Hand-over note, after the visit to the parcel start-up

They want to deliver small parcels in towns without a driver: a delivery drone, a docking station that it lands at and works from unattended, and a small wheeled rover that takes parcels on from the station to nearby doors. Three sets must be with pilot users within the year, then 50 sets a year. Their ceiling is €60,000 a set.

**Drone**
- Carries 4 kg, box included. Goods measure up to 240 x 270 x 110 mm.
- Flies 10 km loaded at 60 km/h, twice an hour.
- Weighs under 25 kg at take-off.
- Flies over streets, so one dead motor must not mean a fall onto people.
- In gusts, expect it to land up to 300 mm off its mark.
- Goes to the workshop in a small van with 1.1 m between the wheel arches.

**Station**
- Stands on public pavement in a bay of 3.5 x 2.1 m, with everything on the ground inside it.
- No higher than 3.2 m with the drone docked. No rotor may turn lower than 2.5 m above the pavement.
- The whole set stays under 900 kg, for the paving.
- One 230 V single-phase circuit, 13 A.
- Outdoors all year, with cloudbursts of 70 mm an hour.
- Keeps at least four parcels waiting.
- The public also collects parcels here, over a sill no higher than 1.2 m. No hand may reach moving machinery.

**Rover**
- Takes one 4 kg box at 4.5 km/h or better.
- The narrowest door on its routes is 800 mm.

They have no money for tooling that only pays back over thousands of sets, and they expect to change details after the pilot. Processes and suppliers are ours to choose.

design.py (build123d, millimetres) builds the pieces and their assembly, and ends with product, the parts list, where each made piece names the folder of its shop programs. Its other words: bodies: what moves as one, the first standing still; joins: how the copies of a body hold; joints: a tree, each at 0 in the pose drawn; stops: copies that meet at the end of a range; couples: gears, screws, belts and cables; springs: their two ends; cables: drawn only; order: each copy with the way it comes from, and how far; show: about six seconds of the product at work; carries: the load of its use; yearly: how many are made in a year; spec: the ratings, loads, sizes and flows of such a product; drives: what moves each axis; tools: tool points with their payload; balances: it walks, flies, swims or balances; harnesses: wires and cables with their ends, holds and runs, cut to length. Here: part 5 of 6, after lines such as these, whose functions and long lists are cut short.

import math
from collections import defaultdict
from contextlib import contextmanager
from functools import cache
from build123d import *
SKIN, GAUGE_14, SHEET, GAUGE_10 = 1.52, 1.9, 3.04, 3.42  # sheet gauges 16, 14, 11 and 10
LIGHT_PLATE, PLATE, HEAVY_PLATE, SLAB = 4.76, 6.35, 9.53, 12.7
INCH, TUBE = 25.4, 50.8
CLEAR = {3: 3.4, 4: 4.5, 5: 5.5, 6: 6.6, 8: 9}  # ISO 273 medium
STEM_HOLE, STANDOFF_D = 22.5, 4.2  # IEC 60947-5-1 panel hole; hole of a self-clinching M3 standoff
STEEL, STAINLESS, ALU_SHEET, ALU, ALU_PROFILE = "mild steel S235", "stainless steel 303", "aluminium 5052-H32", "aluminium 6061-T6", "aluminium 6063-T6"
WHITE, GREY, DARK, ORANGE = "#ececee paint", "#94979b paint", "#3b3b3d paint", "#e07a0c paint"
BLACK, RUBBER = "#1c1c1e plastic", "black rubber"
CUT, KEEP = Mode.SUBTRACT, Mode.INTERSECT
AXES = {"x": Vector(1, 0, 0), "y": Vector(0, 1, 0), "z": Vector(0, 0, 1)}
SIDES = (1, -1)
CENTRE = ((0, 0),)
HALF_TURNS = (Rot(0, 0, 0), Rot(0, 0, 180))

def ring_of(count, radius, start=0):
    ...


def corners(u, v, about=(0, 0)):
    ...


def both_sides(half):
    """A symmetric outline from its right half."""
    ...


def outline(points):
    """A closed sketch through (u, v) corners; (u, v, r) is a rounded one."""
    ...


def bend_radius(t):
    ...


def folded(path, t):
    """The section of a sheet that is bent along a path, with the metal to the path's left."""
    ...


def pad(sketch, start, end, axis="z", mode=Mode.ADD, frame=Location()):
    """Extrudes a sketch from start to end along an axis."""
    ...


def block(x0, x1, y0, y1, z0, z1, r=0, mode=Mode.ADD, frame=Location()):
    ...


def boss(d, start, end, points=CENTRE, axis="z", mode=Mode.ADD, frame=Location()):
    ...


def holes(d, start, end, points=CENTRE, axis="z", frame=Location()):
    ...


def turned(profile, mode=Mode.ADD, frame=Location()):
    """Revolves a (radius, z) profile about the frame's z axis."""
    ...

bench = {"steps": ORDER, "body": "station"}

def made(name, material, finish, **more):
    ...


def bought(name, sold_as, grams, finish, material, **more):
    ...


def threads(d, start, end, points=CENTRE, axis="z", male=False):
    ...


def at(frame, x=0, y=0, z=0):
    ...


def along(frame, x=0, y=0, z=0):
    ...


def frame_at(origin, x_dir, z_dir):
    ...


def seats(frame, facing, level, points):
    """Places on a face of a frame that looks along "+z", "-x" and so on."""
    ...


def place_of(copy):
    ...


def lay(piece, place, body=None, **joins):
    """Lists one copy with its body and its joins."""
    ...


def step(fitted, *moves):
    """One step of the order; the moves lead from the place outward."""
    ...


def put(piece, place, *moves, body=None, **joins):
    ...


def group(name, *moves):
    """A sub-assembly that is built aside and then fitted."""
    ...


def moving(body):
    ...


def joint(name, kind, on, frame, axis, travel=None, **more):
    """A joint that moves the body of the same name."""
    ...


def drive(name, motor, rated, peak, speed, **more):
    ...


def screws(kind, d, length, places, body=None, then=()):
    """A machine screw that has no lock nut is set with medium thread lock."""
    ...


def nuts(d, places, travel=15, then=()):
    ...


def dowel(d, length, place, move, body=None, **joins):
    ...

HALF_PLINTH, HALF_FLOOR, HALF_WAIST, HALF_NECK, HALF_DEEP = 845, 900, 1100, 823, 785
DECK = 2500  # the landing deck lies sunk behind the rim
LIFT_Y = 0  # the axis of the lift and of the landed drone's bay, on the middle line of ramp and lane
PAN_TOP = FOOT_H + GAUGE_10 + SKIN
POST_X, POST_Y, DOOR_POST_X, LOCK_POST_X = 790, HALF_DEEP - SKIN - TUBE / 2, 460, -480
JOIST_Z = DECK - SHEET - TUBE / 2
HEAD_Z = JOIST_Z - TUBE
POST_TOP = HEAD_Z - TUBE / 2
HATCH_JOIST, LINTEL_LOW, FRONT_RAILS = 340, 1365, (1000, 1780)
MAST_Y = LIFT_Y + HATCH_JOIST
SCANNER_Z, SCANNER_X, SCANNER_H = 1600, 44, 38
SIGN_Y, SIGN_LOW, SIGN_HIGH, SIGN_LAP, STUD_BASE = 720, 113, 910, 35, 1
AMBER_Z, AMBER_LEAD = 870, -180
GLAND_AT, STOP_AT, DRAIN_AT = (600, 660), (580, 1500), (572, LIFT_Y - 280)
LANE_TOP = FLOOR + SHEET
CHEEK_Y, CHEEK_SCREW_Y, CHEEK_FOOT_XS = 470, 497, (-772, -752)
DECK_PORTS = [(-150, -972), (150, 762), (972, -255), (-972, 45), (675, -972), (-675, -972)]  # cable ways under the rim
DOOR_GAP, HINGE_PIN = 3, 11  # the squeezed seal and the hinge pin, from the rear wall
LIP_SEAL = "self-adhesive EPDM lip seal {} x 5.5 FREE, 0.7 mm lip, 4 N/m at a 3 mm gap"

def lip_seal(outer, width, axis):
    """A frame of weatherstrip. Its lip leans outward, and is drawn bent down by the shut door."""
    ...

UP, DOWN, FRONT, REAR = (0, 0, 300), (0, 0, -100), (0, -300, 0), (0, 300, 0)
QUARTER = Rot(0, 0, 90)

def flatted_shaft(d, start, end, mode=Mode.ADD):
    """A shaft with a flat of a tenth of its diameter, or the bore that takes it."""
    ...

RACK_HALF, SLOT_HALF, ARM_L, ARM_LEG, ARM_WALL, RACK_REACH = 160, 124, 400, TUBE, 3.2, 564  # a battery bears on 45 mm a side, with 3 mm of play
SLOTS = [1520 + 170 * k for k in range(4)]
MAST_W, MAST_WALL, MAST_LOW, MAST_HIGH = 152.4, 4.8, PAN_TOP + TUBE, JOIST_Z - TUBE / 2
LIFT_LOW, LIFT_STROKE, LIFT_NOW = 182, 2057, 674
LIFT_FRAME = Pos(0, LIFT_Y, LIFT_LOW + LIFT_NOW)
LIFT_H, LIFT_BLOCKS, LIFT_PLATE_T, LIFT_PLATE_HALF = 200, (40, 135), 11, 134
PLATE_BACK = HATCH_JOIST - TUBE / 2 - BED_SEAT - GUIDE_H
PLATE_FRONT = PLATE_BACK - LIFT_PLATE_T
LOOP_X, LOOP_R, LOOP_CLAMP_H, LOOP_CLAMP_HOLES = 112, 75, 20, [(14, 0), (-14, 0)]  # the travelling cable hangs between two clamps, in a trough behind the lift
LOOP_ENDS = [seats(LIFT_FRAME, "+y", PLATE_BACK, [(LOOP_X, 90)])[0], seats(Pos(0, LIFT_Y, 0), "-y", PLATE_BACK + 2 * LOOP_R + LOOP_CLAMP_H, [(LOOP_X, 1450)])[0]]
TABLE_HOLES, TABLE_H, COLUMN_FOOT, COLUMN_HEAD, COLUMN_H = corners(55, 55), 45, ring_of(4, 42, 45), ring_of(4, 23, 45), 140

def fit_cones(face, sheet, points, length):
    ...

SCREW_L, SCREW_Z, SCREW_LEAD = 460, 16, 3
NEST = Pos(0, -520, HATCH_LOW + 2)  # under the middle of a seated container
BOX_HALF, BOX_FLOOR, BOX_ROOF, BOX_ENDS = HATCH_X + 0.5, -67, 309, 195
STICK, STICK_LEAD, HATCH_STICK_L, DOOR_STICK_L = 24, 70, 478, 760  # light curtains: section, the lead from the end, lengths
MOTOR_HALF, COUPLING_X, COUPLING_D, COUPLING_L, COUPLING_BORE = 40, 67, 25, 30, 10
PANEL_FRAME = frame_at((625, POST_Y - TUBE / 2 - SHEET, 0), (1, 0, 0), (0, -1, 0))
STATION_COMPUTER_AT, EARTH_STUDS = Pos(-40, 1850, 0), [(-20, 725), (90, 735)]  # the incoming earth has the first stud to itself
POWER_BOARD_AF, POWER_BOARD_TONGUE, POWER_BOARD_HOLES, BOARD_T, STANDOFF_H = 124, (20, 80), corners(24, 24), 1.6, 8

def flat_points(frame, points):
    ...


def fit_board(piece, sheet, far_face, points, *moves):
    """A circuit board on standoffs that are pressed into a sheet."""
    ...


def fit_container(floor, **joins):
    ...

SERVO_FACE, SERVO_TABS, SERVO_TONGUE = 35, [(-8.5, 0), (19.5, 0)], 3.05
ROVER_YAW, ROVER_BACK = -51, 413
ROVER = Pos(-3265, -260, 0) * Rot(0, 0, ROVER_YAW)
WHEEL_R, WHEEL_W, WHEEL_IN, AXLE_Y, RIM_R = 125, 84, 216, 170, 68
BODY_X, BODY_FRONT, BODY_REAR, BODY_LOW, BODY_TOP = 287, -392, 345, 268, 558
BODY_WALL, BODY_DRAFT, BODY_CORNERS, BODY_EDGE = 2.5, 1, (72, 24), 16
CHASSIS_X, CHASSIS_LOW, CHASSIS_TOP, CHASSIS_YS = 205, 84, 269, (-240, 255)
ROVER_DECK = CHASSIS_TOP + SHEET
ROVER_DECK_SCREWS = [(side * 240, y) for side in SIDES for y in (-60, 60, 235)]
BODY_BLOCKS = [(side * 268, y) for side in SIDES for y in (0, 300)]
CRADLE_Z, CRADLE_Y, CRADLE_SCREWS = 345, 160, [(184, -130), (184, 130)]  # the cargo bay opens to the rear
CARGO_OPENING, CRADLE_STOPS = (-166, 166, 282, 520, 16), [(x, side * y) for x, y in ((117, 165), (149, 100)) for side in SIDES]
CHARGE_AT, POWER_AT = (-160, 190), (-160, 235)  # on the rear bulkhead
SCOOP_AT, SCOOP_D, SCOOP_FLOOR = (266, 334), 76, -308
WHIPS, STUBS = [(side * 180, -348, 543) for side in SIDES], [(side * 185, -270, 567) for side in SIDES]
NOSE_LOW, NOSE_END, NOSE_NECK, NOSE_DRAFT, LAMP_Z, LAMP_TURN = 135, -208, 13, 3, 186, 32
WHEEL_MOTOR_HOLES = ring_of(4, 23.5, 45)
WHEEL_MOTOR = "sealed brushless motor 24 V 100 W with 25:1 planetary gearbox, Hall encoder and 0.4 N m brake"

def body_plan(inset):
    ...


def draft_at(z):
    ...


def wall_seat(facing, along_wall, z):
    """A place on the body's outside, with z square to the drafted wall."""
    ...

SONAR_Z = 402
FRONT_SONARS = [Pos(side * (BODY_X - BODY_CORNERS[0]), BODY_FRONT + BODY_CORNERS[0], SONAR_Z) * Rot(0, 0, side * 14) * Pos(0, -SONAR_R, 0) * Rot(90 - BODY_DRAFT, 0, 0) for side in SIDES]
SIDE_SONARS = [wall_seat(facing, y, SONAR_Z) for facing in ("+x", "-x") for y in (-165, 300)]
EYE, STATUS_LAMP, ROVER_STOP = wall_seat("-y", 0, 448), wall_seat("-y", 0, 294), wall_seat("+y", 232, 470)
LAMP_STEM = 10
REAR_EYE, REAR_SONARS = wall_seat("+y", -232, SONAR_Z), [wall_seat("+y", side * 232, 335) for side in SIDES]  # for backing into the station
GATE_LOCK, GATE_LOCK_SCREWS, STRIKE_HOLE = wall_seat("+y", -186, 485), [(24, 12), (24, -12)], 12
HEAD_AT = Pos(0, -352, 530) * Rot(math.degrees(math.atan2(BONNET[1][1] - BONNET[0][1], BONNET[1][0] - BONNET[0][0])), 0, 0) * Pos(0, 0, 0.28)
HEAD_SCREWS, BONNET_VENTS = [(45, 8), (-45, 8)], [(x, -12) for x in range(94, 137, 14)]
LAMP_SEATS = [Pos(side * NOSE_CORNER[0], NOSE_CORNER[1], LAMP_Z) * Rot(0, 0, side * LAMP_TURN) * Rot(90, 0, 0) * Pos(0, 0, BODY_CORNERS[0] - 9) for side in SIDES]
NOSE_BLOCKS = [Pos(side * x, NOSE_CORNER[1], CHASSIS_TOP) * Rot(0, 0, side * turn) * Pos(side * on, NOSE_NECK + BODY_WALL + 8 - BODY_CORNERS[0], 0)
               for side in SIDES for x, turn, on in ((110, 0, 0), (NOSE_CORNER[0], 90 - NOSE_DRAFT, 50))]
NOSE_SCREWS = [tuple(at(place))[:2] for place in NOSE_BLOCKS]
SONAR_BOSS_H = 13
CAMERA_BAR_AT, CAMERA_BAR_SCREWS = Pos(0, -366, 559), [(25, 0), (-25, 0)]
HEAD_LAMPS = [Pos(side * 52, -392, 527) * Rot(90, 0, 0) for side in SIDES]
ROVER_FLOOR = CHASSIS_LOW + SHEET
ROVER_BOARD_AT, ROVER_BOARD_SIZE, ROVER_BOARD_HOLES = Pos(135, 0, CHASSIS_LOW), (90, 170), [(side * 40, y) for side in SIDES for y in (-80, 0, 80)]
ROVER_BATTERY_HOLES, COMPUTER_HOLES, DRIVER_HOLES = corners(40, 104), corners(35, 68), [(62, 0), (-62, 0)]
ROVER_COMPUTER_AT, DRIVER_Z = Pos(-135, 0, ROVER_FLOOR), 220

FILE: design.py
@made("Rover chassis", ALU_SHEET, "#252527 paint")
def make_rover_chassis():
    half = [(CHASSIS_X, CHASSIS_LOW), (CHASSIS_X, CHASSIS_TOP - SHEET), (255, CHASSIS_TOP - SHEET)]
    with BuildPart() as part:
        pad(folded([(-x, z) for x, z in reversed(half)] + half, SHEET), *CHASSIS_YS, "y")
        for end in SIDES:
            axle = Pos(0, end * AXLE_Y, WHEEL_R)
            holes(32.3, -300, 300, axis="x", frame=axle)
            holes(CLEAR[5], -300, 300, WHEEL_MOTOR_HOLES, "x", axle)
        holes(4, CHASSIS_TOP - SHEET, CHASSIS_TOP, ROVER_DECK_SCREWS)
        holes(4, CHASSIS_LOW, ROVER_FLOOR, ROVER_BATTERY_HOLES + flat_points(ROVER_COMPUTER_AT, COMPUTER_HOLES))
        holes(STANDOFF_D, 0, SHEET, ROVER_BOARD_HOLES, frame=ROVER_BOARD_AT)
        holes(8, CHASSIS_LOW, ROVER_FLOOR, corners(180, 220))  # drains
    return part.part


@made("Rover bulkhead", ALU_SHEET, "#252527 paint")
def make_rover_bulkhead():
    x = CHASSIS_X - SHEET
    with BuildPart() as part:
        pad(outline(both_sides([(x, ROVER_FLOOR, bend_radius(SHEET) + 0.5), (x, CHASSIS_TOP - 1)])), -SHEET / 2, SHEET / 2, "y")
        holes(4, -SHEET, SHEET, DRIVER_HOLES, "y", Pos(0, 0, DRIVER_Z))
    return part.part


@made("Rear bulkhead", ALU_SHEET, "#252527 paint")
def make_rear_bulkhead():
    plain = make_rover_bulkhead()
    with BuildPart() as part:
        add(plain)
        holes(STEM_HOLE, -SHEET, SHEET, [CHARGE_AT, POWER_AT], "y")
    return part.part


@made("Nose tray", ALU_SHEET, "#252527 paint")
def make_nose_tray():
    """Closes the nose from below."""
    with BuildPart() as part:
        pad(folded([(BODY_FRONT + 14, NOSE_LOW - 1), (BODY_FRONT + 14, NOSE_LOW - 17), (CHASSIS_YS[0] + 8 - SHEET / 2, NOSE_LOW - 17)], GAUGE_14), -200, 200, "x")
    return part.part


@bought("Charge socket", "charging socket 30 V 10 A with sealing cap, M22 stem", 25, BLACK, "PA6", threads=threads(22, 0, -14, male=True))
@bought("Power button", "sealed latching push button 22 mm", 25, "stainless steel", "PA6", threads=threads(22, 0, -14, male=True))
def make_bulkhead_unit():
    with BuildPart() as part:
        turned([(0, -26), (10, -26), (10, -14), (11, -14), (11, 0), (13.5, 0), (13, 3), (9, 3), (9, 6, 1), (0, 6)])
    return part.part


@made("Rover deck", ALU_SHEET, "#252527 paint")
def make_rover_deck():
    with BuildPart() as part:
        pad(body_plan(BODY_WALL + 1.5), 0, SHEET)
        holes(CLEAR[4], 0, SHEET, ROVER_DECK_SCREWS + BODY_BLOCKS + NOSE_SCREWS)
        holes(4, 0, SHEET, [(x, y + CRADLE_Y) for x, y in both_sides(CRADLE_SCREWS)])
        block(-170, 170, -230, -40, 0, SHEET, 25, CUT)  # cable way
        holes(4, 0, SHEET, GATE_DRIVE_HOLES + GATE_BEARING_HOLES, frame=Pos(0, GATE_AXIS[0]))
        holes(14, 0, SHEET, [GATE_LEAD], frame=Pos(0, GATE_AXIS[0]))
        block(-190, 190, -350, -305, 0, SHEET, 20, CUT)
    return part.part


@made("Cradle rail", ALU_SHEET, "aluminium")
def make_cradle_rail():
    top = CRADLE_Z - ROVER_DECK - GAUGE_14
    with BuildPart() as part:
        pad(folded([(100, top), (164, top), (164, 0), (196, 0)], GAUGE_14), -176, 176, "y")
        holes(4, top, top + GAUGE_14, CRADLE_STOPS)
        holes(CLEAR[4], 0, GAUGE_14, CRADLE_SCREWS)
    return part.part


@made("Body block", "PA12", BLACK)
def make_body_block():
    wall = [BODY_X - BODY_WALL - 0.2 - draft_at(ROVER_DECK + z) - BODY_BLOCKS[0][0] for z in (0, 30)]
    with BuildPart() as part:
        pad(outline([(-7, 0), (wall[0], 0), (wall[1], 30), (8, 30), (-7, 15)]), -15, 15, "y")
        holes(2.8, 0, 13)
    return part.part


# ---- Tailgate: it folds down about an axis under the deck, and an electric latch holds it on its seal
GATE_AXIS, GATE_OPEN, GATE_TONGUE, GATE_PIN = (325, 245), 130, 80, 8
GATE_HINGE, GATE_FACE, GATE_TOP = Pos(0, *GATE_AXIS), wall_seat("+y", 0, GATE_AXIS[1]), CHASSIS_TOP - GATE_AXIS[1]
GATE_DRIVE_HOLES, GATE_BEARING_HOLES, GATE_LEAD = [(128, 4), (128, -52), (74, -52)], [(-100, 6), (-100, -22)], (94, -50)
GATE_DRIVE = "sealed worm gear motor 24 V 15 W, 3 N m at 10 rpm, with encoder, current limit and CAN driver"


@made("Tailgate", ALU_SHEET, WHITE)
def make_tailgate():
    with BuildPart() as part:
        pad(outline(both_sides([(GATE_TONGUE, -10), (GATE_TONGUE, 27, 3), (198, 27, 10), (198, 287, 20)])), DOOR_GAP, DOOR_GAP + SHEET)
        holes(4, 0, 10, frame=GATE_FACE.inverse() * GATE_LOCK)
    return part.part


def tailgate_ear():
    """Across the hinge's axis: x points to the tailgate's inner face."""
    reach = DOOR_GAP - at(GATE_FACE.inverse() * GATE_HINGE).Z
    pad(outline([(reach, -10), (reach, 16), (-10, 10, 8), (-10, -10, 8)]), 0, PLATE)


@made("Tailgate drive ear", ALU_SHEET, WHITE)
def make_tailgate_drive_ear():
    with BuildPart() as part:
        tailgate_ear()
        flatted_shaft(GATE_PIN + 0.1, 0, PLATE, CUT)
    return part.part


@made("Tailgate ear", ALU_SHEET, WHITE)
def make_tailgate_ear():
    with BuildPart() as part:
        tailgate_ear()
        holes(GATE_PIN, 0, PLATE)
    return part.part


@made("Tailgate bearing", "PA12", BLACK)
def make_tailgate_bearing():
    face = -GATE_TONGUE - 0.3
    with BuildPart() as part:
        pad(outline([(14, GATE_TOP), (-30, GATE_TOP), (-10, -11, 6), (14, -11, 8)]), face - 13, face, "x")
        block(face - 26, face, -30, 14, GATE_TOP - 4, GATE_TOP)
        holes(GATE_PIN + 0.25, face - 13, face, axis="x")
        holes(CLEAR[4], 0, GATE_TOP, GATE_BEARING_HOLES)
    return part.part


@bought("Tailgate motor", GATE_DRIVE, 380, BLACK, ALU)
def make_tailgate_motor():
    face = GATE_TONGUE + 0.3
    with BuildPart() as part:
        block(face, 121, -64, 14, -18, GATE_TOP, 2)
        block(face, 134, -64, 14, GATE_TOP - 4, GATE_TOP, 2)
        block(68, 90, -64, -42, GATE_TOP - 4, GATE_TOP, 2)
        holes(GATE_PIN + 0.1, face, face + 20, axis="x")
        holes(CLEAR[4], 0, GATE_TOP, GATE_DRIVE_HOLES)
    return part.part


@bought("Tailgate motor shaft", GATE_DRIVE, 12, "steel", "steel C45")
def make_tailgate_motor_shaft():
    with BuildPart() as part:
        flatted_shaft(GATE_PIN, -1, PLATE)
        boss(GATE_PIN, PLATE, PLATE + 20.2)
    return part.part


@bought("Tailgate lock", "electric rotary latch 24 V 6 W, locked without power, holds 1.5 kN", 110, "zinc steel", STEEL, threads=threads(4, 0, -8, GATE_LOCK_SCREWS))
def make_tailgate_lock():
    with BuildPart() as part:
        block(-12, 44, -20, 20, -18, 0, 2)
        holes(STRIKE_HOLE, -16, 0)  # its pawl is left out
        holes(4, -8, 0, GATE_LOCK_SCREWS)
    return part.part


@bought("Strike pin", "headed strike pin 8 x 18 with M4 stud", 5, "stainless steel", STAINLESS, threads=threads(4, 0, 3, male=True))
def make_strike_pin():
    with BuildPart() as part:
        turned([(0, 3), (2, 3), (2, 0), (4, 0), (4, -2), (2.5, -2), (2.5, -13), (4, -13), (1.5, -18), (0, -18)])
    return part.part


@bought("Tailgate seal", LIP_SEAL.format(8), 17, RUBBER, "rubber EPDM")
def make_tailgate_seal():
    _, x, low, high, r = CARGO_OPENING
    return lip_seal((-x - 9, x + 9, low - 9 - GATE_AXIS[1], high + 9 - GATE_AXIS[1], r + 9), 8, "z")


def fit_tailgate():
    hinge, face, rear = ROVER * GATE_HINGE, ROVER * GATE_FACE, along(ROVER * GATE_FACE, z=100)
    driven, idle = (frame_at(at(hinge, x), along(face, z=1), along(hinge, x=1)) for x in (GATE_TONGUE - PLATE, -GATE_TONGUE))
    put("Tailgate seal", face, rear, glue="Rover body-1")
    with moving("tailgate"), group("tailgate", rear):
        gate = put("Tailgate", face)
        put("Tailgate drive ear", driven, -rear, weld=gate)
        dowel(GATE_PIN, 20, idle * Pos(0, 0, PLATE - 20), along(hinge, x=-30), press=put("Tailgate ear", idle, -rear, weld=gate))
        put("Strike pin", ROVER * GATE_LOCK * Pos(0, 0, DOOR_GAP), -rear)
    motor = step([lay("Tailgate motor", hinge), lay("Tailgate motor shaft", driven, "tailgate")], along(hinge, x=10), DOWN)
    put("Tailgate bearing", hinge, along(hinge, x=-16), DOWN)
    screws("Button screw", 4, 8, seats(hinge, "-z", GATE_TOP - 4, GATE_DRIVE_HOLES + GATE_BEARING_HOLES))
    joint("tailgate", "hinge", "rover", hinge, (-1, 0, 0), [0, GATE_OPEN])
    drive("tailgate", motor, 3, 5, 60)  # level, the tailgate asks 1.3 N m


@bought("Wheel motor", WHEEL_MOTOR, 1750, "black anodised aluminium", ALU, threads=threads(5, 0, -10, WHEEL_MOTOR_HOLES))
def make_wheel_motor():
    with BuildPart() as part:
        turned([(7.05, 3), (16, 3), (16, 0), (30, 0), (30, -58), (28.5, -58), (28.5, -128), (25, -128), (25, -150), (0, -150), (0, -20), (7.05, -20)])
        holes(5, -10, 0, WHEEL_MOTOR_HOLES)
    return part.part


HUB_WEB, HUB_BORE, KEY_W, KEY_TOP = (36, 58), 14, 5, 9.3  # DIN 6885 key 5 x 5
SHAFT_OUT = WHEEL_IN - CHASSIS_X + SHEET
SHAFT_END = SHAFT_OUT + HUB_WEB[1] - 0.5


@bought("Wheel shaft", WHEEL_MOTOR, 150, "steel", "steel C45", threads=threads(5, SHAFT_END, SHAFT_END - 12))
def make_wheel_shaft():
    with BuildPart() as part:
        boss(HUB_BORE - 0.03, -19.9, SHAFT_END)
        boss(19, 3.2, SHAFT_OUT + HUB_WEB[0])
        block(0, KEY_TOP - 0.3, 0.02 - KEY_W / 2, KEY_W / 2 - 0.02, SHAFT_OUT + HUB_WEB[0], SHAFT_END - 2)
        holes(5, SHAFT_END - 12, SHAFT_END)
    return part.part


HUB_FACES, HUB_VENT = (4, WHEEL_W - 2), 9
HUB_LIP, HUB_DISH = (71, 4), (62, 54)  # the flange's radius and width; the dish's radius at its mouth and at its floor


@made("Wheel hub", ALU, "#77787a paint")
def make_wheel_hub():
    (lip, lip_w), (mouth, floor), (inner, outer), bore = HUB_LIP, HUB_DISH, HUB_FACES, HUB_BORE / 2
    with BuildPart() as part:
        turned([(bore, HUB_WEB[0] + 0.5), (bore + 0.5, HUB_WEB[0]), (mouth, HUB_WEB[0]), (mouth, inner), (RIM_R, inner), (RIM_R, outer - lip_w), (lip, outer - lip_w),
                (lip, outer), (mouth, outer), (floor, HUB_WEB[1]), (bore, HUB_WEB[1])])
        block(0, KEY_TOP, -KEY_W / 2, KEY_W / 2, *HUB_WEB, mode=CUT)
        holes(HUB_VENT, *HUB_WEB, ring_of(6, 34, 30))
    return part.part


@bought("Hub washer", "large washer 5.3 x 22 x 2", 5, "stainless steel", "stainless steel 304")
def make_hub_washer():
    with BuildPart() as part:
        turned([(2.65, 0), (11, 0), (11, 2), (2.65, 2)])
    return part.part


@bought("Tyre", "block-tread tyre 250 x 84, foam filled", 950, "#262626 rubber", "rubber NR")
def make_tyre():
    seat = HUB_FACES[1] - HUB_LIP[1]
    with BuildPart() as part:
        turned([(RIM_R, 5), (92, -1, 40), (WHEEL_R, 3, 18), (WHEEL_R, WHEEL_W - 3, 18), (92, WHEEL_W + 1, 40), (HUB_LIP[0] + 0.5, WHEEL_W - 3), (HUB_LIP[0] + 0.5, seat), (RIM_R, seat)])
        for low, high, start in ((-2, 27, 6), (31, 53, 0), (57, WHEEL_W + 2, 6)):
            with BuildSketch(Plane.XY.offset(low)):
                with PolarLocations(WHEEL_R, 30, start):
                    Rectangle(12, 8)
            extrude(amount=high - low, mode=CUT)
    return part.part


def flanged_case(piece, half_x, half_y, height, points):
    """A bought unit on a 4 mm foot that reaches past its screws."""
    foot_x, foot_y = (max(half, max(abs(p[k]) for p in points) + 6) for k, half in enumerate((half_x, half_y)))
    with BuildPart() as part:
        block(-half_x, half_x, -half_y, half_y, 0, height, 3)
        block(-foot_x, foot_x, -foot_y, foot_y, 0, 4, 3)
        holes(CLEAR[4], 0, 4, points)
        sockets(piece)
    return part.part


@bought("Rover battery", "LiFePO4 battery 25.6 V 20 Ah with protection, thermistor, charge port, remote switch and 15 A fuse", 4200, "#24508c plastic", "ABS V0")
def make_rover_battery():
    return flanged_case("Rover battery", 60, 95, 115, ROVER_BATTERY_HOLES)


@bought("Computer", "fanless computer with 4G modem, GNSS receiver, PoE and CAN, 24 V 30 W", 700, "black anodised aluminium", ALU)
def make_computer():
    return flanged_case("Computer", 50, 60, 45, COMPUTER_HOLES)


@bought("Wheel driver", "two-channel brushless motor driver 24 V 2 x 10 A with CAN and brake outputs", 280, "#8c1c1c plastic", ALU)
def make_wheel_driver():
    return flanged_case("Wheel driver", 54, 32, 28, DRIVER_HOLES)


def fit_case(piece, place, points, *moves):
    copy = put(piece, place, *moves)
    screws("Button screw", 4, 8, seats(place, "+z", 4, points), then=moves)
    return copy


def fit_stem(piece, seat, wall, *moves):
    """A unit with an M22 stem and its ring nut."""
    copy = put(piece, seat, along(seat, z=50))
    put("Ring nut M22", seat * Pos(0, 0, -wall - 4), along(seat, z=-32), *moves)
    return copy


WHEELS = {f"{end} {hand} wheel": (y, side) for end, y in (("front", -AXLE_Y), ("rear", AXLE_Y)) for hand, side in zip(("left", "right"), SIDES)}


def fit_rover_chassis():
    chassis = put("Rover chassis", ROVER)
    bulkheads = [CHASSIS_YS[0] + 8, CHASSIS_YS[1] - 8]
    for y, piece in zip(bulkheads, ("Rover bulkhead", "Rear bulkhead")):
        put(piece, ROVER * Pos(0, y, 0), UP, weld=chassis)
    put("Nose tray", ROVER, UP, weld="Rover bulkhead-1")
    for piece, seat in zip(("Charge socket", "Power button"), seats(ROVER, "+y", bulkheads[1] + SHEET / 2, [CHARGE_AT, POWER_AT])):
        fit_stem(piece, seat, SHEET, UP)
    for name, (y, side) in WHEELS.items():
        seat = ROVER * frame_at((side * (CHASSIS_X - SHEET), y, WHEEL_R), (0, 0, 1), (side, 0, 0))
        wheel, out = seat * Pos(0, 0, SHAFT_OUT), along(seat, z=120)
        motor = step([lay("Wheel motor", seat), lay("Wheel shaft", seat, name)], along(seat, z=-80), UP)
        screws("Button screw", 5, 10, seats(seat, "+z", SHEET, WHEEL_MOTOR_HOLES))
        with moving(name):
            with group(name, out):
                hub = put("Wheel hub", wheel)
                put("Tyre", wheel, -out, glue=hub)
            put("Hub washer", wheel * Pos(0, 0, HUB_WEB[1]), out)
            screws("Button screw", 5, 12, [wheel * Pos(0, 0, HUB_WEB[1] + 2)])
        joint(name, "hinge", "rover", Pos(at(wheel, z=WHEEL_W / 2)) * Rot(0, 0, ROVER_YAW), (1, 0, 0))
        drive(name, motor, 8, 16, 660, brake=True)
    fit_board("Rover control board", chassis, ROVER * ROVER_BOARD_AT, ROVER_BOARD_HOLES, UP)
    for y, facing, way in zip(bulkheads, ("+y", "-y"), SIDES):
        seat = ROVER * frame_at((0, y + way * SHEET / 2, DRIVER_Z), (-way, 0, 0), (0, way, 0))
        fit_case("Wheel driver", seat, DRIVER_HOLES, UP)
    fit_case("Computer", ROVER * ROVER_COMPUTER_AT, COMPUTER_HOLES, UP)
    fit_case("Rover battery", ROVER * Pos(0, 0, ROVER_FLOOR), ROVER_BATTERY_HOLES, UP)
    stick_mounts("Rover battery-1", [Pos(0, -20, ROVER_FLOOR + 115)])
    stick_mounts(chassis, seats(Location(), "-x", CHASSIS_X - SHEET, [(-40, 225), (105, 225)]), UP)


@made("Rover control board", "FR4", "green")
def make_rover_control_board():
    with BuildPart() as part:
        Box(*ROVER_BOARD_SIZE, BOARD_T, align=(Align.CENTER, Align.CENTER, Align.MIN))
        holes(3.2, 0, BOARD_T, ROVER_BOARD_HOLES)
    return part.part


def fit_rover_body():
    body = put("Rover body", ROVER)
    for side, piece in zip(SIDES, ("Left camera scoop", "Right camera scoop")):
        scoop = put(piece, ROVER, along(ROVER, y=-120), glue=body)
        put("Stereo camera", seats(ROVER, "-y", SCOOP_FLOOR - 16, [(side * (SCOOP_AT[0] - 2), SCOOP_AT[1])])[0], along(ROVER, y=-120), glue=scoop)
    for seat in (ROVER * seat for seat in FRONT_SONARS):
        collar = put("Sonar boss", seat, along(seat, z=40), glue=body)
        put("Sonar", seat * Pos(0, 0, SONAR_BOSS_H), along(seat, z=40), glue=collar)
    for seat in (ROVER * seat for seat in SIDE_SONARS):
        put("Sonar", seat, along(seat, z=40), glue=body)
    put("Status lamp", ROVER * STATUS_LAMP, along(ROVER * STATUS_LAMP, z=40))
    nuts(6, seats(ROVER * STATUS_LAMP, "-z", -BODY_WALL, CENTRE))
    fit_stem("Front sensor", ROVER * EYE, BODY_WALL)
    fit_stem("Rear sensor", ROVER * REAR_EYE, BODY_WALL)
    for seat in (ROVER * seat for seat in REAR_SONARS):
        put("Sonar", seat, along(seat, z=40), glue=body)
    put("Tailgate lock", ROVER * GATE_LOCK * Pos(0, 0, -BODY_WALL), along(ROVER, y=-150), (0, 0, -300))
    screws("Button screw", 4, 8, seats(ROVER * GATE_LOCK, "+z", 0, GATE_LOCK_SCREWS))
    step([lay("Vent membrane", ROVER * HEAD_AT * Pos(side * 115, BONNET_VENTS[0][1], -BODY_WALL), glue=body) for side in SIDES], (0, 0, -300))
    fit_stem("Stop button", ROVER * ROVER_STOP, BODY_WALL)
    step([lay(piece, ROVER * Pos(*p)) for piece, points in (("Whip antenna", WHIPS), ("Helix antenna", STUBS)) for p in points], UP)
    nuts(8, [seats(ROVER, "-z", z - BODY_WALL, [(x, y)])[0] for x, y, z in WHIPS + STUBS])
    with group("camera head", UP):
        put("Camera stand", ROVER)
        put("Camera bar", ROVER * CAMERA_BAR_AT, UP)
        screws("Button screw", 4, 8, seats(ROVER * CAMERA_BAR_AT, "-z", -4, CAMERA_BAR_SCREWS))
    screws("Tapping screw", 3.5, 13, seats(ROVER * HEAD_AT, "-z", -BODY_WALL, HEAD_SCREWS))
    step([lay("Body block", ROVER * Pos(x, y, ROVER_DECK) * HALF_TURNS[x < 0], glue=body) for x, y in BODY_BLOCKS], DOWN)
    inside = Pos(0, 0, -BODY_WALL) * Rot(180, 0, 0)
    stick_mounts(body, [wall_seat("+x", 70, SONAR_Z) * inside, wall_seat("-x", 70, SONAR_Z) * inside, wall_seat("-y", 60, SONAR_Z) * inside * QUARTER], DOWN)


def fit_rover():
    # The rover stands free on the ground: this is its way back to the ramp's line, and its turn on the spot
    joint("rover", "turn-slide", "station", ROVER, (0, 1, 0), {"slide": [-600, 600], "turn": [-180, 180]}, about=(0, 0, 1), loose=True)
    with moving("rover"), group("rover", UP):
        fit_rover_chassis()
        with group("rover deck", along(ROVER, y=-150), UP):
            put("Rover deck", ROVER * Pos(0, 0, CHASSIS_TOP))
            with group("rover nose", DOWN):
                nose = put("Rover nose", ROVER)
                step([lay("Nose block", ROVER * place, glue=nose) for place in NOSE_BLOCKS], UP)
                put("Bumper", ROVER * Pos(0, BODY_FRONT + 3, NOSE_LOW), along(ROVER, y=-50), glue=nose)
                for seat in LAMP_SEATS:
                    fit_stem("Head lamp", ROVER * seat, BODY_WALL)
            screws("Tapping screw", 3.5, 13, seats(ROVER, "+z", ROVER_DECK, NOSE_SCREWS))
        screws("Button screw", 4, 8, seats(ROVER, "+z", ROVER_DECK, ROVER_DECK_SCREWS))
        stick_mounts("Rover deck-1", [Pos(x, y, ROVER_DECK) * QUARTER for x, y in ((50, -268), (130, -268), (-110, -262), (215, 20), (215, 190), (80, 60), (-215, 20), (-215, 190))])
        rails = []
        for turn in HALF_TURNS:
            rail = ROVER * Pos(0, CRADLE_Y, ROVER_DECK) * turn
            with group(f"cradle rail {len(rails) + 1}", UP):  # the container stands between eight cones, and the fork lifts it over them
                rails.append(put("Cradle rail", rail))
                fit_cones(rail * Pos(0, 0, CRADLE_Z - ROVER_DECK), GAUGE_14, CRADLE_STOPS, 13)
            screws("Button screw", 4, 6, seats(rail, "+z", GAUGE_14, CRADLE_SCREWS))
        with group("rover body", UP):
            fit_rover_body()
        screws("Tapping screw", 3.5, 13, seats(ROVER, "-z", CHASSIS_TOP, BODY_BLOCKS))
        step([lay("Flood lamp", ROVER * seat, glue="Camera stand-1") for seat in HEAD_LAMPS], along(ROVER, y=-40))
        with group("rover's container", (0, 0, 15), along(ROVER, y=400)):
            fit_container(ROVER * Pos(0, CRADLE_Y, CRADLE_Z), rests=rails)
        fit_tailgate()


# ======================================================================================================================
# Wiring
# ======================================================================================================================
HARNESSES, THREADED, MOUNTS = [], set(), {}
SOCKET_SIZES = {"RJ45": (12, 9), "USB-A": (13, 6), "USB-C": (9, 3.4), "SMA": (6.5, 6.5), "M8 4": (8, 8), "M8 6": (8, 8), "M12 4": (12, 12), "MR60": (19, 8), "M12 power 4": (12, 12), "XT60": (15.5, 8.2), "XT30": (10.2, 5.2),
                "JST GH 2": (3.8, 4.2), "JST GH 4": (6.3, 4.2), "JST GH 7": (10, 4.2), "JST XH 2": (7.3, 5.7), "Mini-Fit 2x5": (22.2, 9.6)}
COLOURS = {"GND": "black", "0V": "black", "L": "brown", "N": "blue", "PE": "green-yellow", "CANH": "yellow", "CANL": "green"}
SPARE_COLOURS = ("white", "grey", "violet", "orange", "pink")
CAN = ("CANH", "CANL")
SIGNALS = (*CAN, "PE", "PULSE", "END", "PWM", "ALIVE", "SDA", "SCL")
CABLE_SIZES = {"3x2.5 cable": 9.6, "3x0.75 cable": 5.7, "2x0.25 twisted pair cable": 4.2, "4x0.25 cable": 4.7, "4x1.5 screened robot cable": 8.5, "4x1.5 twisted pair cable": 8,
               "4x0.5 twisted pair cable": 5.8, "6x0.34 cable": 5.8, "2x0.25 cable": 4, "2x0.25 flex cable": 4, "Cat6": 5.5, "USB cable": 4, "slim USB cable": 3, "coax": 2.8, "slim coax": 1.8}
TIE_MOUNT_H = 4


# The pins of the boards' plugs
STATION_PLUGS = {"J1": ("+24V", "GND"), "J2": ("VM", "+24V"),
                 **{ref: (f"{axis}_A", f"{axis}_B", "+5V", "GND", f"{axis}_PULSE", f"{axis}_END") for ref, axis in (("J3", "ROOF"), ("J4", "FRONT"), ("J5", "SHUTTER"))},
                 "J6": ("VAUX", "FAN"), "J7": ("VAUX", "FAN"), "J8": ("VAUX", "LIGHT"), "J9": ("VAUX", "LAMP"), "J10": ("VPC", "GND", *CAN), "J11": CAN}
ROVER_PLUGS = {"J1": ("GND", "VBAT"), "J2": ("GND", "VDRIVE"), "J3": ("GND", "VDRIVE"), "J4": CAN, "J5": CAN, "J6": ("+24V", "GND", *CAN), "J7": ("+24V", "LOOP"), "J8": ("LOOP", "COIL"),
               "J9": ("+5V", "GND", "SDA", "SCL"), "J10": ("+5V", "GND", "SDA", "SCL"), "J11": ("+24V", "HEAD") * 2, "J12": ("+5V", "FLOOD") * 2 + ("+5V", "STATUS"),
               "J13": ("+24V", "GND", *CAN), "J14": ("+24V", "LOCK")}
DRONE_PLUGS = {**{f"J{k}": ("GND", "VBAT") for k in (*range(1, 9), 22, 23)}, **{f"J{k}": CAN for k in range(9, 15)},
               **{ref: (f"+5V_{unit}", *CAN, f"PACK_{unit}_PWM", f"CARGO_{unit}_PWM", "A_ALIVE", "GND") for ref, unit in (("J15", "A"), ("J16", "B"))}, "J17": ("VSYS", *CAN, "GND"),
               **{f"J{18 + k}": ("GND", "VSERVO", ("PACK_PWM", "CARGO_PWM")[k % 2]) for k in range(4)}}


def port(by, facing, level, u=0, v=0, **more):
    return {"by": by, "seat": seats(Location(), facing, level, [(u, v)])[0], **more}


def terminals(poles, facing, level, depth):
    return port(f"pluggable 5.08 {poles}", facing, level, 0, depth)


PORTS = {
    "Circuit breaker": {"in": port("ferrule", "-y", -42.5, 0, 50, pitch=12), "out": port("ferrule", "-y", -42.5, 0, 24, pitch=12)},
    "Mains distributor": {"supplies": terminals(10, "-y", -45, 48), "chargers": terminals(12, "+z", 60, 20)},
    "24 V supply": {"in": terminals(3, "-y", -62.5, 30), "out": terminals(4, "+y", 62.5, 30)},
    "48 V supply": {"in": terminals(3, "-y", -62.5, 30), "out": terminals(2, "+y", 62.5, 30)},
    "Safety relay": {"supply": terminals(10, "-y", -50, 30), "inputs": terminals(8, "+y", 50, 30), "hatch": terminals(10, "+z", 115, 20), "door": terminals(8, "+y", 50, 70)},
    "Contactor": {"poles": terminals(8, "-y", -40, 30)},
    "Drive distributor": {"in": terminals(4, "-y", -45, 30), "out": terminals(12, "+y", 45, 18), "far side": terminals(8, "+y", 45, 46)},
    "Computer": {"supply": port("pluggable 3.81 4", "+z", 45, 30, -45), **{f"usb {k + 1}": port("USB-A", "+z", 45, -30, 14 * k - 45) for k in range(5)},
                 **{f"aerial {k + 1}": port("SMA", "+z", 45, -6, 14 * k - 45) for k in range(4)}, **{f"lan {k + 1}": port("RJ45", "+z", 45, 20 * k - 30, 40) for k in range(3)}},
    "Charger": {"in": port("lead", "-x", 0, 60, -25)},
    "Stop button": {"in": port("lead", "-z", -30)},
    "Door switch": {"in": port("lead", "-x", -12, 0, 10)},
    "Range sensor": {"in": port("lead", "-z", -28)},
    "Hatch light curtain": {"in": port("M8 4", "-z", 0, STICK_LEAD - HATCH_STICK_L / 2)},
    "Door light curtain": {"in": port("M8 4", "-z", 0, STICK_LEAD - DOOR_STICK_L / 2)},
    "Safety edge": {"in": port("lead", "+x", 14, -120, 7)},
    "Tailgate motor": {"in": port("lead", "+z", GATE_TOP, *GATE_LEAD)},
    "Tailgate lock": {"in": port("lead", "-z", -18, 30)},
    "Rear sensor": {"in": port("USB-C", "-z", -12)},
    "Filter fan": {"in": port("lead", "+z", 38, 48, 48)},
    "Light strip": {"in": port("JST XH 2", "+z", 0, 500)},
    "Door lamp": {"in": port("solder", "-x", -3, AMBER_LEAD)},
    "Shutter motor": {"in": port("M8 6", "+y", CHEEK_Y, 0, 17)},
    "Hatch motor": {"in": port("lead", "-x", -95, 0, SCREW_Z)},
    "Centring motor": {"in": port("M12 4", "-x", -MOTOR_HALF, -32, 22)},
    "Lift junction": {"in": port("lead", "+x", 42, 0, 22), "lift": port("M12 power 4", "+z", 34, -26), "fork": port("M12 4", "+z", 34), "turntable": port("M12 4", "+z", 34, 26)},
    "Lift motor": {"in": port("lead", "-z", -190, 15, 15)},
    "Turntable": {"in": port("lead", "+x", 21, 145, 15)},
    "Fork motor": {"in": port("lead", "-x", -21, 0, -45)},
    "Wall camera": {"in": port("RJ45", "+y", 0, 0, -20)},
    "Eave camera": {"in": port("RJ45", "+z", 0)},
    "Code scanner": {"in": port("lead", "-x", 0.5 - SCANNER_X, 22, 22)},
    "Roof antenna": {"in": port("SMA", "-z", -16)},
    "Rover battery": {"out": port("XT60", "+z", 115, 20, 40), "charge": port("XT30", "-x", -60, 40, 100), "switch": port("JST XH 2", "+z", 115, -35, 70)},
    "Charge socket": {"in": port("lead", "-z", -26)},
    "Power button": {"in": port("lead", "-z", -26)},
    "Wheel driver": {"supply": port("XT30", "+z", 28, 12), "bus": port("JST XH 2", "+z", 28, -12), "a": port("Mini-Fit 2x5", "+x", 54, 0, 18), "b": port("Mini-Fit 2x5", "-x", -54, 0, 18)},
    "Wheel motor": {"in": port("lead", "-z", -150)},
    "Sonar": {"bus": port("JST XH 4", "-z", -20)},
    "Head lamp": {"in": port("JST XH 2", "-z", -10)},
    "Flood lamp": {"in": port("JST GH 2", "-z", 0, 0, 7)},
    "Status lamp": {"in": port("lead", "-z", -LAMP_STEM)},
    "Bumper": {"in": port("JST XH 2", "+y", 0, 0, 17)},
    "Front sensor": {"in": port("USB-C", "-z", -12)},
    "Camera bar": {"in": port("USB-C", "-z", 0, 0, 18)},
    "Stereo camera": {"in": port("lead", "-z", -28)},

    "Whip antenna": {"in": port("SMA", "-z", -12)},
    "Helix antenna": {"in": port("SMA", "-z", -12)},
    "Battery contact": {"a": port("lead", "-y", -7, 9.5, 11.5), "b": port("lead", "-y", -7, -9.5, 11.5)},
    "Speed controller": {"in": port("lead", "-x", -28, 0, 10), "motor": port("MR60", "+x", 28, 0, 11.5), "lamp": port("JST GH 2", "+z", 16, -10)},
    "Rotor motor stator": {"in": port("lead", "-x", -28, 0, -7)},
    "Green tip light": {"in": port("lead", "-z", -7)},
    "White tip light": {"in": port("lead", "-z", -7)},
    "Latch servo": {"in": port("lead", "+x", SERVO_FACE + 17, 5)},
    "Flight controller": {"bus": port("JST GH 7", "-x", -20, 0, 10), "aux": port("JST GH 4", "+x", 20, 0, 10), "aerial": port("SMA", "+x", 20, 18, 9)},
    "Vision computer": {"supply": port("JST GH 4", "+y", 28, 0, 12), **{f"usb {k + 1}": port("USB-C", "-y", -28, 20 - 20 * k, 12) for k in range(3)}},
    "Parachute": {"in": port("lead", "+x", 66, 0, 24)},
    "GNSS antenna": {"in": port("lead", "-z", -5)},
    "Landing camera": {"in": port("USB-C", "+z", 13)},
    "Rangefinder": {"in": port("lead", "+z", 13)},
}


def sockets(piece):
    """The mouths of a bought unit's sockets."""
    for end in PORTS.get(piece, {}).values():
        kind, *numbers = end["by"].split()
        if size := (float(numbers[0]) * int(numbers[1]), 9) if kind == "pluggable" else SOCKET_SIZES.get(end["by"]):
            block(-size[0] / 2, size[0] / 2, -size[1] / 2, size[1] / 2, -3, 0, size[0] / 2 - 0.01 if size[0] == size[1] else 0, CUT, end["seat"])


@contextmanager
def harness(name, after, frame=Location(), threaded=False, **covered):
    """Points within it are in this frame. An end is named by its copy and its port, or by its board and plug. A threaded harness is terminated in place."""
    HARNESSES.append({"name": name, "after": after, "ends": {}, "holds": {}, "runs": [], "wires": [], "cables": []})
    THREADED.update([name] * threaded)
    bench.update(frame=frame, covered=covered, lengths=iter(FREE_LENGTHS.get(name, ())))
    yield HARNESSES[-1]["ends"]


def hold(point, way, **kind):
    holds = HARNESSES[-1]["holds"]
    holds[f"h{len(holds) + 1}"] = {**kind, "at": at(bench["frame"], *point), "along": along(bench["frame"], *AXES.get(way, way))}
    return f"h{len(holds)}"


def tied(mount, bundle):
    seat = bench["frame"].inverse() * place_of(mount)
    return hold(at(seat, z=TIE_MOUNT_H + bundle / 2), tuple(along(seat, x=1)), tie=mount)


def tie(on, point, facing, way, bundle=8, *detour):
    """A tie on a mount that is stuck to the station; the mount comes in by the service door."""
    seat = bench["frame"] * frame_at(point, AXES[way], AXES[facing[1]] * (1 if facing[0] == "+" else -1))
    start = sum(map(Vector, detour), at(seat, z=40))
    moves = [*detour, Vector(250, 520, min(max(start.Z, 600), 2050)) - start, (0, 600, 0)]
    return tied(put("Tie mount", seat, along(seat, z=40), *moves, glue=on), bundle)


def stick_mounts(on, places, *moves):
    MOUNTS[on] = [put("Tie mount", ROVER * seat, along(ROVER * seat, z=30), *moves, glue=on) for seat in places]


def panel_tie(x, z, way, bundle=8):
    return tie("Electrics panel-1", at(PANEL_FRAME, x, z), "-y", way, bundle)


@bought("Tie mount", "self-adhesive cable tie mount 25 x 25", 2, "#f0f0ea plastic", "PA6")
def make_tie_mount():
    with BuildPart() as part:
        block(-12.5, 12.5, -12.5, 12.5, 0, 1.5, 2)
        block(-5, 5, -4, 4, 0, TIE_MOUNT_H)
        block(-2.6, 2.6, -4, 4, 1.5, 3, mode=CUT)
    return part.part


def run(*stations, **more):
    """Ends, holds and points in turn; the free lengths between ends and holds come from the cut list."""
    loom, via = HARNESSES[-1], []
    for station in stations:
        if not isinstance(station, str):
            via.append(at(bench["frame"], *station))
            continue
        via += [station] if station == stations[-1] else [station, next(bench["lengths"], 0)]
    loom["runs"].append({"via": via, **bench["covered"], **more})


def with_ends(loom):
    """The harness with the place of each end that its runs name."""
    for station in (s for way in loom["runs"] for s in way["via"] if isinstance(s, str) and ":" in s):
        copy, name = station.split(":")
        loom["ends"][station] = {"board": copy, "ref": name, "keyed": "labelled with its socket's number"}
        if end := dict(PORTS.get(copy.rpartition("-")[0], {}).get(name, {})):
            seat = place_of(copy) * end.pop("seat")
            loom["ends"][station] = {"on": copy, "at": at(seat), "out": along(seat, z=1), "row": along(seat, x=1), **end}
    for end in loom["ends"].values():
        if loom["name"] in THREADED and end.get("by") not in ("lead", "open", "USB-A"):
            end["fitted_in_place"] = True
    return loom


def cores(nets, amps, pins):
    """Net, pin, pin, colour and current of conductors that follow each other from the given pins."""
    def colour(k, net):
        return COLOURS.get(net, "red" if net[0] in "+V" else SPARE_COLOURS[k % len(SPARE_COLOURS)])
    return [[net, str(pins[0] + k), str(pins[1] + k), colour(k, net), 0.02 if net.endswith(SIGNALS) or k >= 2 and net in ("+5V", "GND") else amps] for k, net in enumerate(nets)]


def wires(size, start, end, nets, amps, pins=(1, 1)):
    HARNESSES[-1]["wires"] += [[net, f"{start}.{a}", f"{end}.{b}", f"{size} {colour}", load] for net, a, b, colour, load in cores(nets, amps, pins)]


def cable(kind, start, end, nets=(), amps=0.1, pins=(1, 1)):
    HARNESSES[-1]["cables"].append({"kind": kind, "d": CABLE_SIZES[kind], "from": start, "to": end, **({"cores": cores(nets, amps, pins)} if nets else {"amps": amps})})


# Station rails. 230 V, 10 A: inlet, breaker, distributor, both supplies and the four chargers; the incoming earth ends on a stud of its own, and a second stud feeds the distributor.
#   48 V, 10 A: supply, contactor, drive distributor; lift, turntable, fork and the four centring motors carry their own drivers,
#     encoders and the lift its brake, and take orders over CAN in the same cable ("Drives", "Lift motor", "Turntable", "Fork"). The lift's junction fuses turntable and fork at 3 A each.
#   24 V, 10 A: supply, board (fans and lamps on a 2 A fuse as VAUX, the computer on a 3 A fuse as VPC) and safety relay; through the contactor as VM to the board's three bridges,
#     which run the hatch and shutter motors and read their encoders and limit switches ("Auxiliaries").
#   Stop button, door switch, both light curtains and the hatch's safety edge open the safety relay, which drops two contactors in series, watches their
#     mirror contacts, and so cuts every drive ("Stop circuit", "Hatch guards"). It also reports the sensors of nest and dock over CAN.
MAINS, DRIVE_BUS = ("L", "N", "PE"), ("VDRIVE", "0V", *CAN)
INNER_X, INNER_Y, RAIL_LOW, JOIST_LOW = POST_X - TUBE / 2, POST_Y - TUBE / 2, POST_TOP, JOIST_Z - TUBE / 2
OUTER_X, FRONT_JOIST_Y = POST_X + TUBE / 2, LIFT_Y - HATCH_JOIST
STATION_BOARD, STATION_WIRED = "Station control board-1", "@roof rim"


def wire_mains():
    outlets = "Mains distributor-1:supplies"
    earths = [{"on": f"Earth stud-{k}", "by": "ring M6", "at": at(PANEL_FRAME, *point, STUD_BASE), "out": [0, 0, 1], "row": [0, -1, 0]} for k, point in enumerate(EARTH_STUDS, 1)]
    with harness("Mains", STATION_WIRED, threaded=True) as ends:
        ends["inlet"] = {"by": "open", "at": [*GLAND_AT, 40], "out": [0, 0, 1]}
        ends["strip"] = {"by": "strip", "at": at(PANEL_FRAME, -120, 790, TIE_MOUNT_H + 5), "along": [0, 0, 1]}
        ends["main earth"] = earths[0]
        run("inlet", hold((*GLAND_AT, PAN_TOP + 15), "z", by="Cable gland-1"), panel_tie(-120, 730, "z", 10), "strip", "Circuit breaker-1:in")
        run("strip", "main earth")
        cable("3x2.5 cable", "inlet", "strip", MAINS, 10)
        wires("2.5 mm2", "strip", "Circuit breaker-1:in", MAINS[:2], 10)
        wires("2.5 mm2", "strip", "main earth", MAINS[2:], 0, (3, 1))
    with harness("Supplies", STATION_WIRED, threaded=True) as ends:
        ends["earth"] = earths[1]
        run("Circuit breaker-1:out", outlets)
        run(outlets, first := panel_tie(-15, 800, "x"), second := panel_tie(50, 800, "x"), "48 V supply-1:in")
        run(first, "24 V supply-1:in")
        run(second, "earth")
        wires("1.5 mm2", "Circuit breaker-1:out", outlets, MAINS[:2], 10)
        wires("1.5 mm2", outlets, "24 V supply-1:in", MAINS, 1.2, (4, 1))
        wires("1.5 mm2", outlets, "48 V supply-1:in", MAINS, 2.4, (7, 1))
        wires("2.5 mm2", outlets, "earth", MAINS[2:], 0, (3, 1))
    with harness("Chargers", STATION_WIRED):
        post_y = LIFT_Y + SLOT_HALF + TUBE / 2
        risers = [tie("Short post-1", (-OUTER_X, post_y, level - 80), "-x", "z", 14 - 2 * k, (0, 150, 0)) for k, level in enumerate(SLOTS)]
        run("Mains distributor-1:chargers", at(PANEL_FRAME, -60, 880, 150), panel := panel_tie(-65, 725, "z", 21), cover="ties")
        run(panel, tie("Hinge post-1", (DOOR_POST_X, INNER_Y, 420), "-y", "z", 21), (440, 700, 280),  # in conduit, under the flange of the plinth's rear beam
            *(tie("Plinth beam-1", (x, HALF_DEEP - GAUGE_10, 230), "-y", "x", 21, (0, -150, 0), (0, 0, 150)) for x in (200, -150, -500)), (-760, 690, 270),
            *(tie("Post-4", (-POST_X, INNER_Y, z), "-y", "z", 21) for z in (420, 800)), top := tie("Post-4", (-POST_X, INNER_Y, 1200), "-y", "z", 21), cover="conduit 17")
        run(top, *(tie("Lintel-1", (-OUTER_X, y, LINTEL_LOW + 14), "-x", "y", 14, (0, 0, -60)) for y in (560, 260)), *risers, cover="ties")
        for k, riser in enumerate(risers):
            run(riser, f"Charger-{k + 1}:in")
            cable("3x0.75 cable", "Mains distributor-1:chargers", f"Charger-{k + 1}:in", MAINS, 1.8, (3 * k + 1, 1))


def wire_panel():
    supply, first, second, relay, drives = "24 V supply-1:out", "Contactor-2:poles", "Contactor-1:poles", "Safety relay-1:supply", "Drive distributor-1:in"
    with harness("Panel", STATION_WIRED):
        run(supply, low := panel_tie(14, 1130, "z", 10), panel_tie(35, 1380, "z"), high := panel_tie(14, 1470, "z"), f"{STATION_BOARD}:J1")
        for fork, end in ((low, "48 V supply-1:out"), (low, first), (low, second), (low, relay), (low, drives), (high, f"{STATION_BOARD}:J2"), (high, f"{STATION_BOARD}:J11")):
            run(fork, end)
        wires("1.5 mm2", supply, f"{STATION_BOARD}:J1", STATION_PLUGS["J1"], 6)
        wires("1.5 mm2", f"{STATION_BOARD}:J2", first, ["+24V"], 3.5, (2, 4))
        wires("1.5 mm2", first, second, ["V24_LINK"], 3.5, (3, 4))
        wires("1.5 mm2", second, f"{STATION_BOARD}:J2", ["VM"], 3.5, (3, 1))
        wires("1.5 mm2", supply, relay, ["+24V", "GND"], 0.8, (3, 1))
        for k, poles in enumerate((first, second)):
            wires("0.75 mm2", relay, poles, [f"COIL{k + 1}_A", f"COIL{k + 1}_B"], 0.15, (3 + 2 * k, 5))
        for k, (start, end, pins) in enumerate(((relay, first, (7, 7)), (first, second, (8, 7)), (second, relay, (8, 8)))):
            wires("0.75 mm2", start, end, [f"FEEDBACK_{k + 1}"], 0.02, pins)
        wires("2.5 mm2", "48 V supply-1:out", first, ["+48V"], 10)
        wires("2.5 mm2", first, second, ["V48_LINK"], 10, (2, 1))
        wires("2.5 mm2", second, drives, DRIVE_BUS[:1], 10, (2, 1))
        wires("2.5 mm2", "48 V supply-1:out", drives, ["0V"], 10, (2, 2))
        cable("2x0.25 twisted pair cable", f"{STATION_BOARD}:J11", relay, CAN, pins=(1, 9))
        cable("2x0.25 twisted pair cable", relay, drives, CAN, pins=(9, 3))
    with harness("Station computer", STATION_WIRED):
        run(f"{STATION_BOARD}:J10", at(PANEL_FRAME, 40, 1720, 80), "Computer-1:supply", cover="twisted")
        wires("0.75 mm2", f"{STATION_BOARD}:J10", "Computer-1:supply", STATION_PLUGS["J10"], 1.3)
    with harness("Stop circuit", STATION_WIRED, threaded=True):
        inputs, door = "Safety relay-1:inputs", "Safety relay-1:door"
        run(inputs, start := panel_tie(-120, 1470, "z", 12), *(tie("Hinge post-1", (DOOR_POST_X, INNER_Y, z), "-y", "z", 12) for z in (2010, 2260)),
            *(tie("Cross rail-4", (x, POST_Y, RAIL_LOW), "-z", "x", 12) for x in (280, -300)), tie("Post-5", (LOCK_POST_X, INNER_Y, 2200), "-y", "z", 12),
            fork := tie("Post-5", (LOCK_POST_X, INNER_Y, 1760), "-y", "z", 12), low := tie("Post-5", (LOCK_POST_X, INNER_Y, 1250), "-y", "z"),
            *(tie("Post-5", (LOCK_POST_X, INNER_Y, z), "-y", "z", 5) for z in (850, 450)), tie("Rover lane-1", (-300, 440, LANE_TOP), "+z", "y", 5, (0, 150, 0)), "Range sensor-1:in")
        run(door, start)
        run(fork, "Stop button-1:in")
        run(fork, (-440, 720, 1690), (-440, 765, 1660), "Door switch-1:in")
        run(low, (-500, 715, 1160), (-560, 745, 1125), tie("Rear lock wall-1", (-640, HALF_DEEP - SKIN, 1120), "-y", "x", 5, (0, -100, 0)), (-715, 730, 1110), (-770, 660, 1090), (-930, 590, 1055), "Door light curtain-1:in")
        cable("4x0.25 cable", inputs, "Stop button-1:in", ("S11", "S12", "S21", "S22"))
        cable("4x0.25 cable", inputs, "Door switch-1:in", ("+24V", "GND", "S32", "S42"), pins=(5, 1))
        cable("4x0.25 cable", door, "Door light curtain-1:in", ("+24V", "GND", "S52", "S62"))
        cable("4x0.25 cable", door, "Range sensor-1:in", ("+24V", "GND", "DOCKED", "DOCK_NEAR"), pins=(5, 1))
    with harness("Hatch guards", STATION_WIRED, threaded=True):
        inputs, roof = "Safety relay-1:hatch", NEST.position.Z + BOX_ROOF + GAUGE_14
        run(inputs, at(PANEL_FRAME, -60, 1330, 200), (780, 420, roof), *(tie(f"Post-{n}", (OUTER_X, LIFT_Y + end * (RACK_HALF + TUBE / 2), roof + 40), "+x", "y", 10, (0, end * 150, 0), (-550, 0, 0)) for n, end in zip((6, 7), SIDES)),
            (790, -450, roof + 20), fork := tie("Hatch box-2", (190, -590, roof), "+z", "x", 10), "Range sensor-2:in")
        run(fork, "Hatch light curtain-1:in")
        run(fork, tie("Hatch box-2", (-60, -640, roof), "+z", "x", 4), (-200, -660, roof + 90), (-140, -715, roof + 150), *(tied(mount, 4) for mount in MOUNTS["Hatch door-1"]), "Safety edge-1:in")
        cable("4x0.25 cable", inputs, "Hatch light curtain-1:in", ("+24V", "GND", "S72", "S82"))
        cable("4x0.25 cable", inputs, "Range sensor-2:in", ("+24V", "GND", "SEATED", "NEST_FULL"), pins=(5, 1))
        cable("2x0.25 flex cable", inputs, "Safety edge-1:in", ("S91", "S92"), pins=(9, 1))


def wire_drives():
    outlets, far_side = "Drive distributor-1:out", "Drive distributor-1:far side"
    with harness("Drives", "@centring y screws 2", threaded=True):
        (port_x, front_y), (_, rear_y), (side_x, port_y), (_, left_y) = DECK_PORTS[:4]
        run(outlets, start := panel_tie(130, 1520, "z", 18), panel_tie(148, 1950, "z", 18), tie("Post-3", (POST_X, INNER_Y, 2250), "-y", "z", 18),
            rear := tie("Head rail-1", (INNER_X, 520, HEAD_Z), "-x", "y", 18), middle := tie("Head rail-1", (INNER_X, 60, HEAD_Z), "-x", "y", 11),
            tie("Head rail-1", (INNER_X, -560, HEAD_Z), "-x", "y"), (700, -POST_Y, RAIL_LOW - 25), *(tie("Cross rail-3", (x, SKIN - HALF_DEEP, HEAD_Z), "-y", "x", 8, (0, 0, -60)) for x in (520, 80)),
            (port_x + 40, front_y + 50, JOIST_LOW - 30), (port_x, front_y, JOIST_Z), (port_x, front_y, DECK + 10), "Centring motor-1:in")
        run(middle, (POST_X, -140, RAIL_LOW - 25), (side_x - 50, port_y + 20, JOIST_LOW - 35), (side_x, port_y, JOIST_Z), (side_x, port_y, DECK + 10), "Centring motor-3:in")
        run(far_side, start)
        run(rear, (POST_X, 440, RAIL_LOW - 25), (850, 520, 2400), (860, 730, 2420), (820, rear_y, JOIST_LOW + 15), *((x, rear_y, JOIST_LOW + 5) for x in (680, 260)),  # in the closed channel behind the edge joist
            (-port_x, rear_y, JOIST_Z + 15), (-port_x, rear_y, DECK + 10), "Centring motor-2:in")
        run(rear, joist := tie("Hatch joist-1", (450, MAST_Y + TUBE / 2, JOIST_Z), "+y", "x", 12), *(tie("Hatch joist-1", (x, MAST_Y + TUBE / 2, JOIST_Z), "+y", "x", 6, (0, 0, -150)) for x in (-120, -680)),
            (-850, MAST_Y + 40, JOIST_LOW), (-870, 260, JOIST_LOW - 25), (50 - side_x, left_y + 20, JOIST_LOW - 35), (-side_x, left_y, JOIST_Z), (-side_x, left_y, DECK + 10), "Centring motor-4:in")
        fixed, carried = (hold(at(end, z=LOOP_CLAMP_H / 2), (0, 0, -1), by=f"Cable clamp-{k}") for k, end in enumerate(reversed(LOOP_ENDS), 1))
        run(joist, *(tie("Mast-1", (MAST_W / 2, MAST_Y, z), "+x", "z", 9) for z in (2250, 1800)), fixed)
        near, far, turn = PLATE_BACK + LOOP_CLAMP_H / 2, PLATE_BACK + LOOP_CLAMP_H / 2 + 2 * LOOP_R, 65 - LIFT_NOW / 2
        run(fixed, *(at(LIFT_FRAME, LOOP_X, y, z) for y, z in ((far, turn), (near + LOOP_R, turn - LOOP_R), (near, turn))), carried)
        run(carried, at(LIFT_FRAME, LOOP_X, near - 15, 145), "Lift junction-1:in")
        cable("4x1.5 screened robot cable", outlets, "Lift junction-1:in", DRIVE_BUS, 10)
        for k, (socket, pin) in enumerate(((outlets, 5), (far_side, 1), (outlets, 9), (far_side, 5)), 1):
            cable("4x0.5 twisted pair cable", socket, f"Centring motor-{k}:in", DRIVE_BUS, 2, (pin, 1))
    with moving("lift"):
        top = LIFT_H - LIGHT_PLATE
        with harness("Lift motor", STATION_WIRED, LIFT_FRAME):
            run("Lift junction-1:lift", (200, 70, 130), (100, 20, 70), "Lift motor-1:in")
            cable("4x1.5 twisted pair cable", "Lift junction-1:lift", "Lift motor-1:in", DRIVE_BUS, 8.5)
        with harness("Turntable", STATION_WIRED, LIFT_FRAME):
            run("Lift junction-1:turntable", (205, 160, 178), tie("Lift arm-1", (65, 145, LIFT_H), "+z", "x", 6), "Turntable-1:in")
            cable("4x0.5 twisted pair cable", "Lift junction-1:turntable", "Turntable-1:in", DRIVE_BUS, 2)
        with harness("Fork", STATION_WIRED, LIFT_FRAME):
            port_z = LIFT_H + TABLE_H + 105
            run("Lift junction-1:fork", (215, 140, 110), (110, 90, 35), tie("Lift motor-1", (-19, PLATE_FRONT - 190, 105), "-y", "z", 5, (0, 0, -90), (270, 0, 0)), (-5, 20, top - 35), (0, 0, top), (0, 0, port_z - 25), (0, -25, port_z), "Fork motor-1:in", cover="twisted")
            wires("AWG22 silicone", "Lift junction-1:fork", "Fork motor-1:in", DRIVE_BUS, 1.5)
